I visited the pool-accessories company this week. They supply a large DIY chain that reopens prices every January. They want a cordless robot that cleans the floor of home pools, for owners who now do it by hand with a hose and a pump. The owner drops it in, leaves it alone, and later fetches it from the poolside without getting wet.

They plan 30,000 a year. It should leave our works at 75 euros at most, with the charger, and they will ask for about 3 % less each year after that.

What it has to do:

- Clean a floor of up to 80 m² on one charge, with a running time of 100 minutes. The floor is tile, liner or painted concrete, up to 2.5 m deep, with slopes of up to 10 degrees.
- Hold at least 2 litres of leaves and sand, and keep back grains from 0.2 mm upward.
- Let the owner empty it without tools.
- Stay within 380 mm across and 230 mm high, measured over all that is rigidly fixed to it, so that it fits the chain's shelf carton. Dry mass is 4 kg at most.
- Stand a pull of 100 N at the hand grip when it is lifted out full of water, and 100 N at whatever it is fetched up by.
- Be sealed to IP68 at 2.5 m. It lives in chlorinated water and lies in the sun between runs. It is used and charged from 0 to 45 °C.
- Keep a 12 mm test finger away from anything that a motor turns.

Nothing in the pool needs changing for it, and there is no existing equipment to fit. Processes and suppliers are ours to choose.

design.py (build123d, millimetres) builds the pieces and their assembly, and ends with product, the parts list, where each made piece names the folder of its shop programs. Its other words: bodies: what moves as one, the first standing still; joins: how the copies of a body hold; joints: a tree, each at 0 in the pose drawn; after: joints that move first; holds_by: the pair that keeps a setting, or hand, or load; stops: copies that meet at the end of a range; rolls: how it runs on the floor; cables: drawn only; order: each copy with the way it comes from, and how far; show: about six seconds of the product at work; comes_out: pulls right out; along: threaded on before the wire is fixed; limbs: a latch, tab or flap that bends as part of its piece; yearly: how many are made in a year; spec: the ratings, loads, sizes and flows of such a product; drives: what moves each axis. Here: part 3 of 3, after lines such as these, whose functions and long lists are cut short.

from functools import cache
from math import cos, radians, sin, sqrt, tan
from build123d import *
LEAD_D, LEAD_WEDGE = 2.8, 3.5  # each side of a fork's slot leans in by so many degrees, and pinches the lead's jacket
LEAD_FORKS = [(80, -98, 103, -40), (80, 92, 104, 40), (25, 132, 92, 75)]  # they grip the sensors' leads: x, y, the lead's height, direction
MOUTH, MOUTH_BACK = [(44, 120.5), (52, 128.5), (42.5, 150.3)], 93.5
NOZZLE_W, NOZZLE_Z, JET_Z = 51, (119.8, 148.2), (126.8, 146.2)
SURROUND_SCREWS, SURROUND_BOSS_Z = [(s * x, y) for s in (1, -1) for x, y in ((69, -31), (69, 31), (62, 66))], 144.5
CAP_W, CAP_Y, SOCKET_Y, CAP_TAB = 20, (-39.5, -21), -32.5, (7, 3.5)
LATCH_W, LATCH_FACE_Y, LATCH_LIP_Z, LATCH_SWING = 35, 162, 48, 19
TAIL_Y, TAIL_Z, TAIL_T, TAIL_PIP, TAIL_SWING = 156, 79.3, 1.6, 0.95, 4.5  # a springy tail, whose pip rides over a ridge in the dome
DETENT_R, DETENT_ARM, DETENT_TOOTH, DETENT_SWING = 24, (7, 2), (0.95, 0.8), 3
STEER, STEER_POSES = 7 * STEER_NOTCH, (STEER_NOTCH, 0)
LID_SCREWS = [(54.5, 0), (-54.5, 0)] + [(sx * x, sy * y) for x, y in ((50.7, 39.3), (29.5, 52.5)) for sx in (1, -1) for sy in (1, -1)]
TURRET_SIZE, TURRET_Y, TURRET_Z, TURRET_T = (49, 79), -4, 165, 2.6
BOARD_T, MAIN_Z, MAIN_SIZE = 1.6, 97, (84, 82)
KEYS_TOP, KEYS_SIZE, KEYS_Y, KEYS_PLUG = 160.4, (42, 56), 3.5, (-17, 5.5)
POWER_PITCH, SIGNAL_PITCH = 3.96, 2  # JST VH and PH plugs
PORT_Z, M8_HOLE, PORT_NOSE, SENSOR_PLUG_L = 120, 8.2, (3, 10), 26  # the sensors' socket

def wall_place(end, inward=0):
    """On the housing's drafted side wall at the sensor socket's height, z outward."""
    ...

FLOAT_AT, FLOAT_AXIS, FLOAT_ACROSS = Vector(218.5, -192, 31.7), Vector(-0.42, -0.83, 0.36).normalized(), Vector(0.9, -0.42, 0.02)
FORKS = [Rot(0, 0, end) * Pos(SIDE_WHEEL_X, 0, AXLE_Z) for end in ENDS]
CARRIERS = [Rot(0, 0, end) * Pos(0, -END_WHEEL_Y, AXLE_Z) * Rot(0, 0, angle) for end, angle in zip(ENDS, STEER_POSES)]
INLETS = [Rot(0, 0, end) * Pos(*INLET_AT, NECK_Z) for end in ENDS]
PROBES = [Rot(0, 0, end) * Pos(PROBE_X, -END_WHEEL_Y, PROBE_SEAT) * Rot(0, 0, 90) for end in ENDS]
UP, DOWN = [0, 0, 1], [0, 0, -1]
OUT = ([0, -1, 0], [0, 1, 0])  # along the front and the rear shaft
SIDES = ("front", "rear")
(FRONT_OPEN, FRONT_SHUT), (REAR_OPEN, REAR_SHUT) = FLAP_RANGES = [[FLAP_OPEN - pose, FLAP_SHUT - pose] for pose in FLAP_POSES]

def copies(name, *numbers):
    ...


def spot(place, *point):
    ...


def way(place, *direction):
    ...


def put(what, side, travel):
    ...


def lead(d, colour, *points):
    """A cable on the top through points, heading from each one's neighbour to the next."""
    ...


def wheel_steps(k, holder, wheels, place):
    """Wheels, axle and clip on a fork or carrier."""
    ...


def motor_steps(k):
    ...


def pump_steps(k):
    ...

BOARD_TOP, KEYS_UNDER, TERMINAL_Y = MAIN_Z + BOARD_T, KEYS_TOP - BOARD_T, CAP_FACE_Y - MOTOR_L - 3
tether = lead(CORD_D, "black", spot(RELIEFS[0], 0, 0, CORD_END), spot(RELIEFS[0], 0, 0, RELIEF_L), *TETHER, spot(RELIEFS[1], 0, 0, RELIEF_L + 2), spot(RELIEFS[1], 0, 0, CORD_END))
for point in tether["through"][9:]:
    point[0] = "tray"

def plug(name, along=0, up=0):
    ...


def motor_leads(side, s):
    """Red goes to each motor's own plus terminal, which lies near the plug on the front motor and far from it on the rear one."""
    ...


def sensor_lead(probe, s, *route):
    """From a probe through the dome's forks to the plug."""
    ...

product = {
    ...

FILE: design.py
    "stops": [
        {"joint": "front flap", "at": FRONT_OPEN, "between": ["Flap-1", "Surround-1"]}, {"joint": "rear flap", "at": REAR_OPEN, "between": ["Flap-2", "Dome-1"]},
        *[{"joint": f"{side} flap", "at": FLAP_RANGES[k - 1][1], "between": [f"Flap-{k}", "Dome-1"]} for k, side in enumerate(SIDES, 1)],
        *[{"joint": f"{side} latch", "at": at, "between": [f"Latch-{k}", other]} for k, side in enumerate(SIDES, 1) for at, other in ((0, "Tray-1"), (LATCH_SWING, "Dome-1"))],
        *[{"joint": f"{side} steering", "at": end - pose, "between": [f"Carrier-{k}", "Tray-1"]} for k, (side, pose) in enumerate(zip(SIDES, STEER_POSES), 1) for end in (-STEER, STEER)],
    ],
    "drives": [{"joint": f"{side} propeller", "by": [f"Motor stator-{k}", f"Motor rotor-{k}"], "rated": 0.05, "peak": 0.2, "speed": 24000, "brake": False} for k, side in enumerate(SIDES, 1)],
    # No wheel is driven: the jet of the propeller that runs pushes the robot the other way
    "rolls": {"along": [0, -1, 0], "wheels": [["right wheel", "Wheel-1"], ["left wheel", "Wheel-2"],
                                              *[[f"{side} wheel {n}", f"Wheel-{2 * k + n}"] for k, side in enumerate(SIDES, 1) for n in (1, 2)]]},
    # Rails: battery 11.1 V, 2.5 A running, 5 A fuse; 5 V, 30 mA from the main board's regulator; charger 12.6 V, 1.5 A through a MOSFET and a diode.
    # Battery: plus, thermistor and minus in a three-pole plug. The controller lets it charge only from 0 to 45 C.
    # Front and rear motor: one low-side MOSFET each, two 1.6 leads to a 10 A plug; the shunt tells a stall or a dry run.
    # Wheel sensors: 5 V, ground and one pulse line each through the M8 connector. Two seconds without a pulse from either end mean a wall, and a run
    # that meets none is turned back by a timer. Key and lamps: five-core lead to the panel board, pin to pin. The key stops the motors
    # through the controller, whose program is no part of this design.
    # The lid's leads have a loop, so that they are plugged in with the lid laid aside. The leads are drawn without their plugs
    # The tether is a plain cord, cut 3 m long so that the float is at the surface in 2.5 m of water; 0.9 m of it are drawn
    "cables": [
        tether,
        *[lead(d, colour, (-24, y, MAIN_Z - 5), (-34, y, MAIN_Z - 4), (-38.5, y, BOARD_TOP + 1), (-37, y, BOARD_TOP + 13), (-31, y, BOARD_TOP + 15), plug("battery", y, 7), plug("battery", y))
          for d, colour, y in ((1.6, "red", POWER_PITCH), (1.2, "white", 0), (1.6, "black", -POWER_PITCH))],
        *motor_leads("front", -1), *motor_leads("rear", 1),
        sensor_lead(PROBES[0], -1, (18, -139, 88), (29, -136.5, 94), (55, -120, 98), LEAD_FORKS[0][:3]),
        sensor_lead(PROBES[1], 1, (-15, 139, 88), (-4, 138, 94), LEAD_FORKS[2][:3], (55, 117, 98), LEAD_FORKS[1][:3]),
        lead(LEAD_D, "black", spot(wall_place(0), 0, 0, -8), (35, 0, PORT_Z - 1), (30, 0, PORT_Z - 7), plug("sensor", 0, 7), plug("sensor")),
        *[lead(1.1, colour, (KEYS_PLUG[0], KEYS_PLUG[1] + y, KEYS_UNDER), (KEYS_PLUG[0] + 2, KEYS_PLUG[1] + y, 152), (-3, 7 + y, 151), (28, 8 + y, 149.5), (35, 9 + y, 145), (28, 10 + y, 140.5),
               (12, 11 + y, 143.5), (-12, 13 + y, 144), (-23, 16 + y, 138), (-27, 18 + y, 126), plug("panel", y, 12), plug("panel", y))
          for k, colour in enumerate(("red", "black", "white", "blue", "yellow")) for y in [(2 - k) * SIGNAL_PITCH]],
        *[lead(1.2, colour, (x, SOCKET_Y, TURRET_Z - 15), (x + 4, SOCKET_Y - x / 2, 145.5), (30, SOCKET_Y - x / 2, 145), (35 + x / 2, -26, 145), (30, -20 + x / 2, 145),
               (-14, -20 + x / 2, 144), (-26, -20 + x / 2, 132), plug("charger", x * 0.6, 12), plug("charger", x * 0.6))
          for colour, x in (("red", 2), ("black", -2))],
    ],
    # The cord goes through the fitting and the float's bottom before its sleeves are crimped; frame, screens and motor caps are moulded
    # on to their meshes and bushes, not laid on them
    # The top is set on with its latches open, and they are clicked shut
    "order": [
        *[{"group": f"{side} motor", "steps": motor_steps(k)} for k, side in enumerate(SIDES, 1)],
        {"group": "lid", "steps": [
            {"put": ["Drive lid-1"]}, put("Charging socket-1", UP, 20), put("Thin nut-2", DOWN, 20), put("Keypad-1", DOWN, 25), put("Panel board-1", DOWN, 20),
            put(copies("Board screw", 5, 6, 7, 8), DOWN, 20), put("Lid gasket-1", DOWN, 10)]},
        {"group": "drive unit", "steps": [
            {"put": ["Drive housing-1"]}, put("Battery-1", UP, 135), put("Battery pad-1", UP, 70), put("Main board-1", UP, 60), put(copies("Board screw", 1, 2, 3, 4), UP, 65),
            put("Sensor socket-1", way(wall_place(0), 0, 0, 1), 25), {"put": ["Thin nut-1"], "path": [way(wall_place(0), 0, 0, -10), [0, 0, 45]]},
            {"put": ["Desiccant-1"], "path": [[-5, 0, 0], [0, 0, 30]]},
            *[step for k, side in enumerate(SIDES, 1) for step in (put(f"@{side} motor", OUT[k - 1], 60), put(copies("Cap screw", *range(4 * k - 3, 4 * k + 1)), OUT[k - 1], 30))],
            put("@lid", UP, 20), put(copies("Lid screw", *range(1, len(LID_SCREWS) + 1)), UP, 20), *pump_steps(1), *pump_steps(2)]},
        {"group": "tether fitting", "steps": [{"put": ["Tether fitting-1"]}, put("Strain relief-1", DOWN, 45), put("Stop sleeve-1", DOWN, 30)]},
        {"group": "panel", "steps": [{"put": ["Top panel-1"]}, put("Charge cap-1", DOWN, 20)]},
        {"group": "top", "steps": [
            {"put": ["Dome-1"]}, put("Flap-1", OUT[0], 20), put("Flap-2", OUT[1], 20), put(copies("Flap pin", 1, 4), [1, 0, 0], 150), put(copies("Flap pin", 2, 3), [-1, 0, 0], 150),
            put(copies("Latch", 1, 2), DOWN, 30), put(copies("Latch pin", 1, 4), [1, 0, 0], 170), put(copies("Latch pin", 2, 3), [-1, 0, 0], 170),
            put("@panel", UP, 20), put(copies("Panel screw", 1, 2, 3, 4), DOWN, 110), put("Surround-1", UP, 40),
            put(copies("Surround screw", *range(1, len(SURROUND_SCREWS) + 1)), DOWN, 110), put("@tether fitting", UP, 20), put(copies("Tether screw", 1, 2), DOWN, 120),
            put("@drive unit", DOWN, 125), put(copies("Unit screw", 1, 2, 3, 4), DOWN, 140), {"put": ["Sensor plug-1"], "path": [way(wall_place(0), 0, 0, 8), [0, 0, -110]]},
            put(copies("Wheel sensor", 1, 2), DOWN, 35), put(copies("Sensor screw", 1, 2), DOWN, 30)]},
        *[{"group": f"{side} fork", "steps": wheel_steps(k, f"Fork-{k}", [f"Wheel-{k}"], place)} for k, (side, place) in enumerate(zip(("right", "left"), FORKS), 1)],
        *[group for k, (side, place) in enumerate(zip(SIDES, CARRIERS), 1) for group in (
            {"group": f"{side} disc", "steps": [{"put": [f"Wheel-{2 * k + 1}"]}, put(f"Magnet-{k}", way(place, -1, 0, 0), 10)]},
            {"group": f"{side} carrier", "steps": wheel_steps(k + 2, f"Carrier-{k}", [f"@{side} disc", f"Wheel-{2 * k + 2}"], place)},
            {"group": f"{side} screen", "steps": [{"put": [f"Drain mesh-{k}"]}, put(f"Drain screen-{k}", UP, 10)]})],
        {"group": "filter", "steps": [{"put": ["Filter mesh-1"]}, put("Filter frame-1", UP, 50)]},
        {"group": "float", "steps": [{"put": ["Float bottom-1"]}, put("Strain relief-2", list(FLOAT_AXIS), 40), put("Stop sleeve-2", list(FLOAT_AXIS), 25),
                                     put("Float top-1", list(FLOAT_AXIS), 15)]},
        {"put": ["Tray-1"]}, put(copies("Ballast plate", 1, 2), UP, 60), put(copies("Ballast cover", 1, 2), UP, 60),
        put(copies("Inlet flap", 1, 2), UP, 50), put(copies("Inlet bar", 1, 2), UP, 50), put(copies("Inlet screw", *range(1, 7)), UP, 55),
        put(copies("Scraper", 1, 2), DOWN, 15), put("@front screen", UP, 60), put("@rear screen", UP, 60),
        put(copies("Drain valve", 1, 2), DOWN, 15), put(copies("Washer", 3, 4), DOWN, 15), put(copies("Drain screw", 1, 2), DOWN, 20),
        put("@right fork", DOWN, 45), put("@left fork", DOWN, 45), put(copies("Fork screw", 1, 2, 3, 4), DOWN, 55),
        put("@front carrier", DOWN, 57), put("@rear carrier", DOWN, 57), put(copies("Washer", 1, 2), UP, 25), put(copies("Carrier screw", 1, 2), UP, 30),
        put("@filter", UP, 65), put("@top", UP, 60), put("@float", UP, 70),
    ],
    "show": [
        {"move": {"front detent": DETENT_SWING}, "seconds": 0.1},
        {"move": {"front steering": STEER - STEER_POSES[0]}, "seconds": 0.2},
        {"move": {"front steering": -STEER_POSES[0]}, "seconds": 0.2},
        {"move": {"front detent": 0, "front flap": FRONT_SHUT, "rear flap": REAR_OPEN, "front inlet": 45, "rear inlet": 45}, "seconds": 0.4},
        {"move": {"rear propeller": 2880, "roll": 300}, "seconds": 1.5, "steady": True},
        {"move": {"front flap": FRONT_OPEN, "rear flap": REAR_SHUT}, "seconds": 0.5},
        {"move": {"front propeller": 2880, "roll": 0}, "seconds": 1.5, "steady": True},
        {"move": {"front flap": FRONT_SHUT, "front inlet": 0, "rear inlet": 0, "front tail": TAIL_SWING, "rear tail": TAIL_SWING}, "seconds": 0.3},
        {"move": {"front latch": LATCH_SWING, "rear latch": LATCH_SWING}, "seconds": 0.2},
        {"move": {"top": 80}, "seconds": 0.8},
        {"move": {"top": 0}, "seconds": 0.7},
        {"move": {"front latch": 0, "rear latch": 0}, "seconds": 0.2},
        {"move": {"front tail": 0, "rear tail": 0}, "seconds": 0.1},
    ],
    "spec": {"grams": 3500,
             "volts": 11.1, "watts": 30, "run_hours": 1.67, "ip": 68, "depth_m": 2.5, "use": "outdoor, wet", "celsius": [0, 45],
             "loads": [{"on": "Surround-1", "newtons": 100, "way": UP, "at": [0, 131, 167]},  # lifted out by the handle, full of water
                       {"on": "Tether fitting-1", "newtons": 100, "way": UP}],
             "flows": [{"of": "water", "in": spot(INLETS[0], 0, 0, -10), "out": [0, -MOUTH_BACK - 3, sum(JET_Z) / 2], "open": {"front inlet": 45, "rear inlet": 45}}]},
}
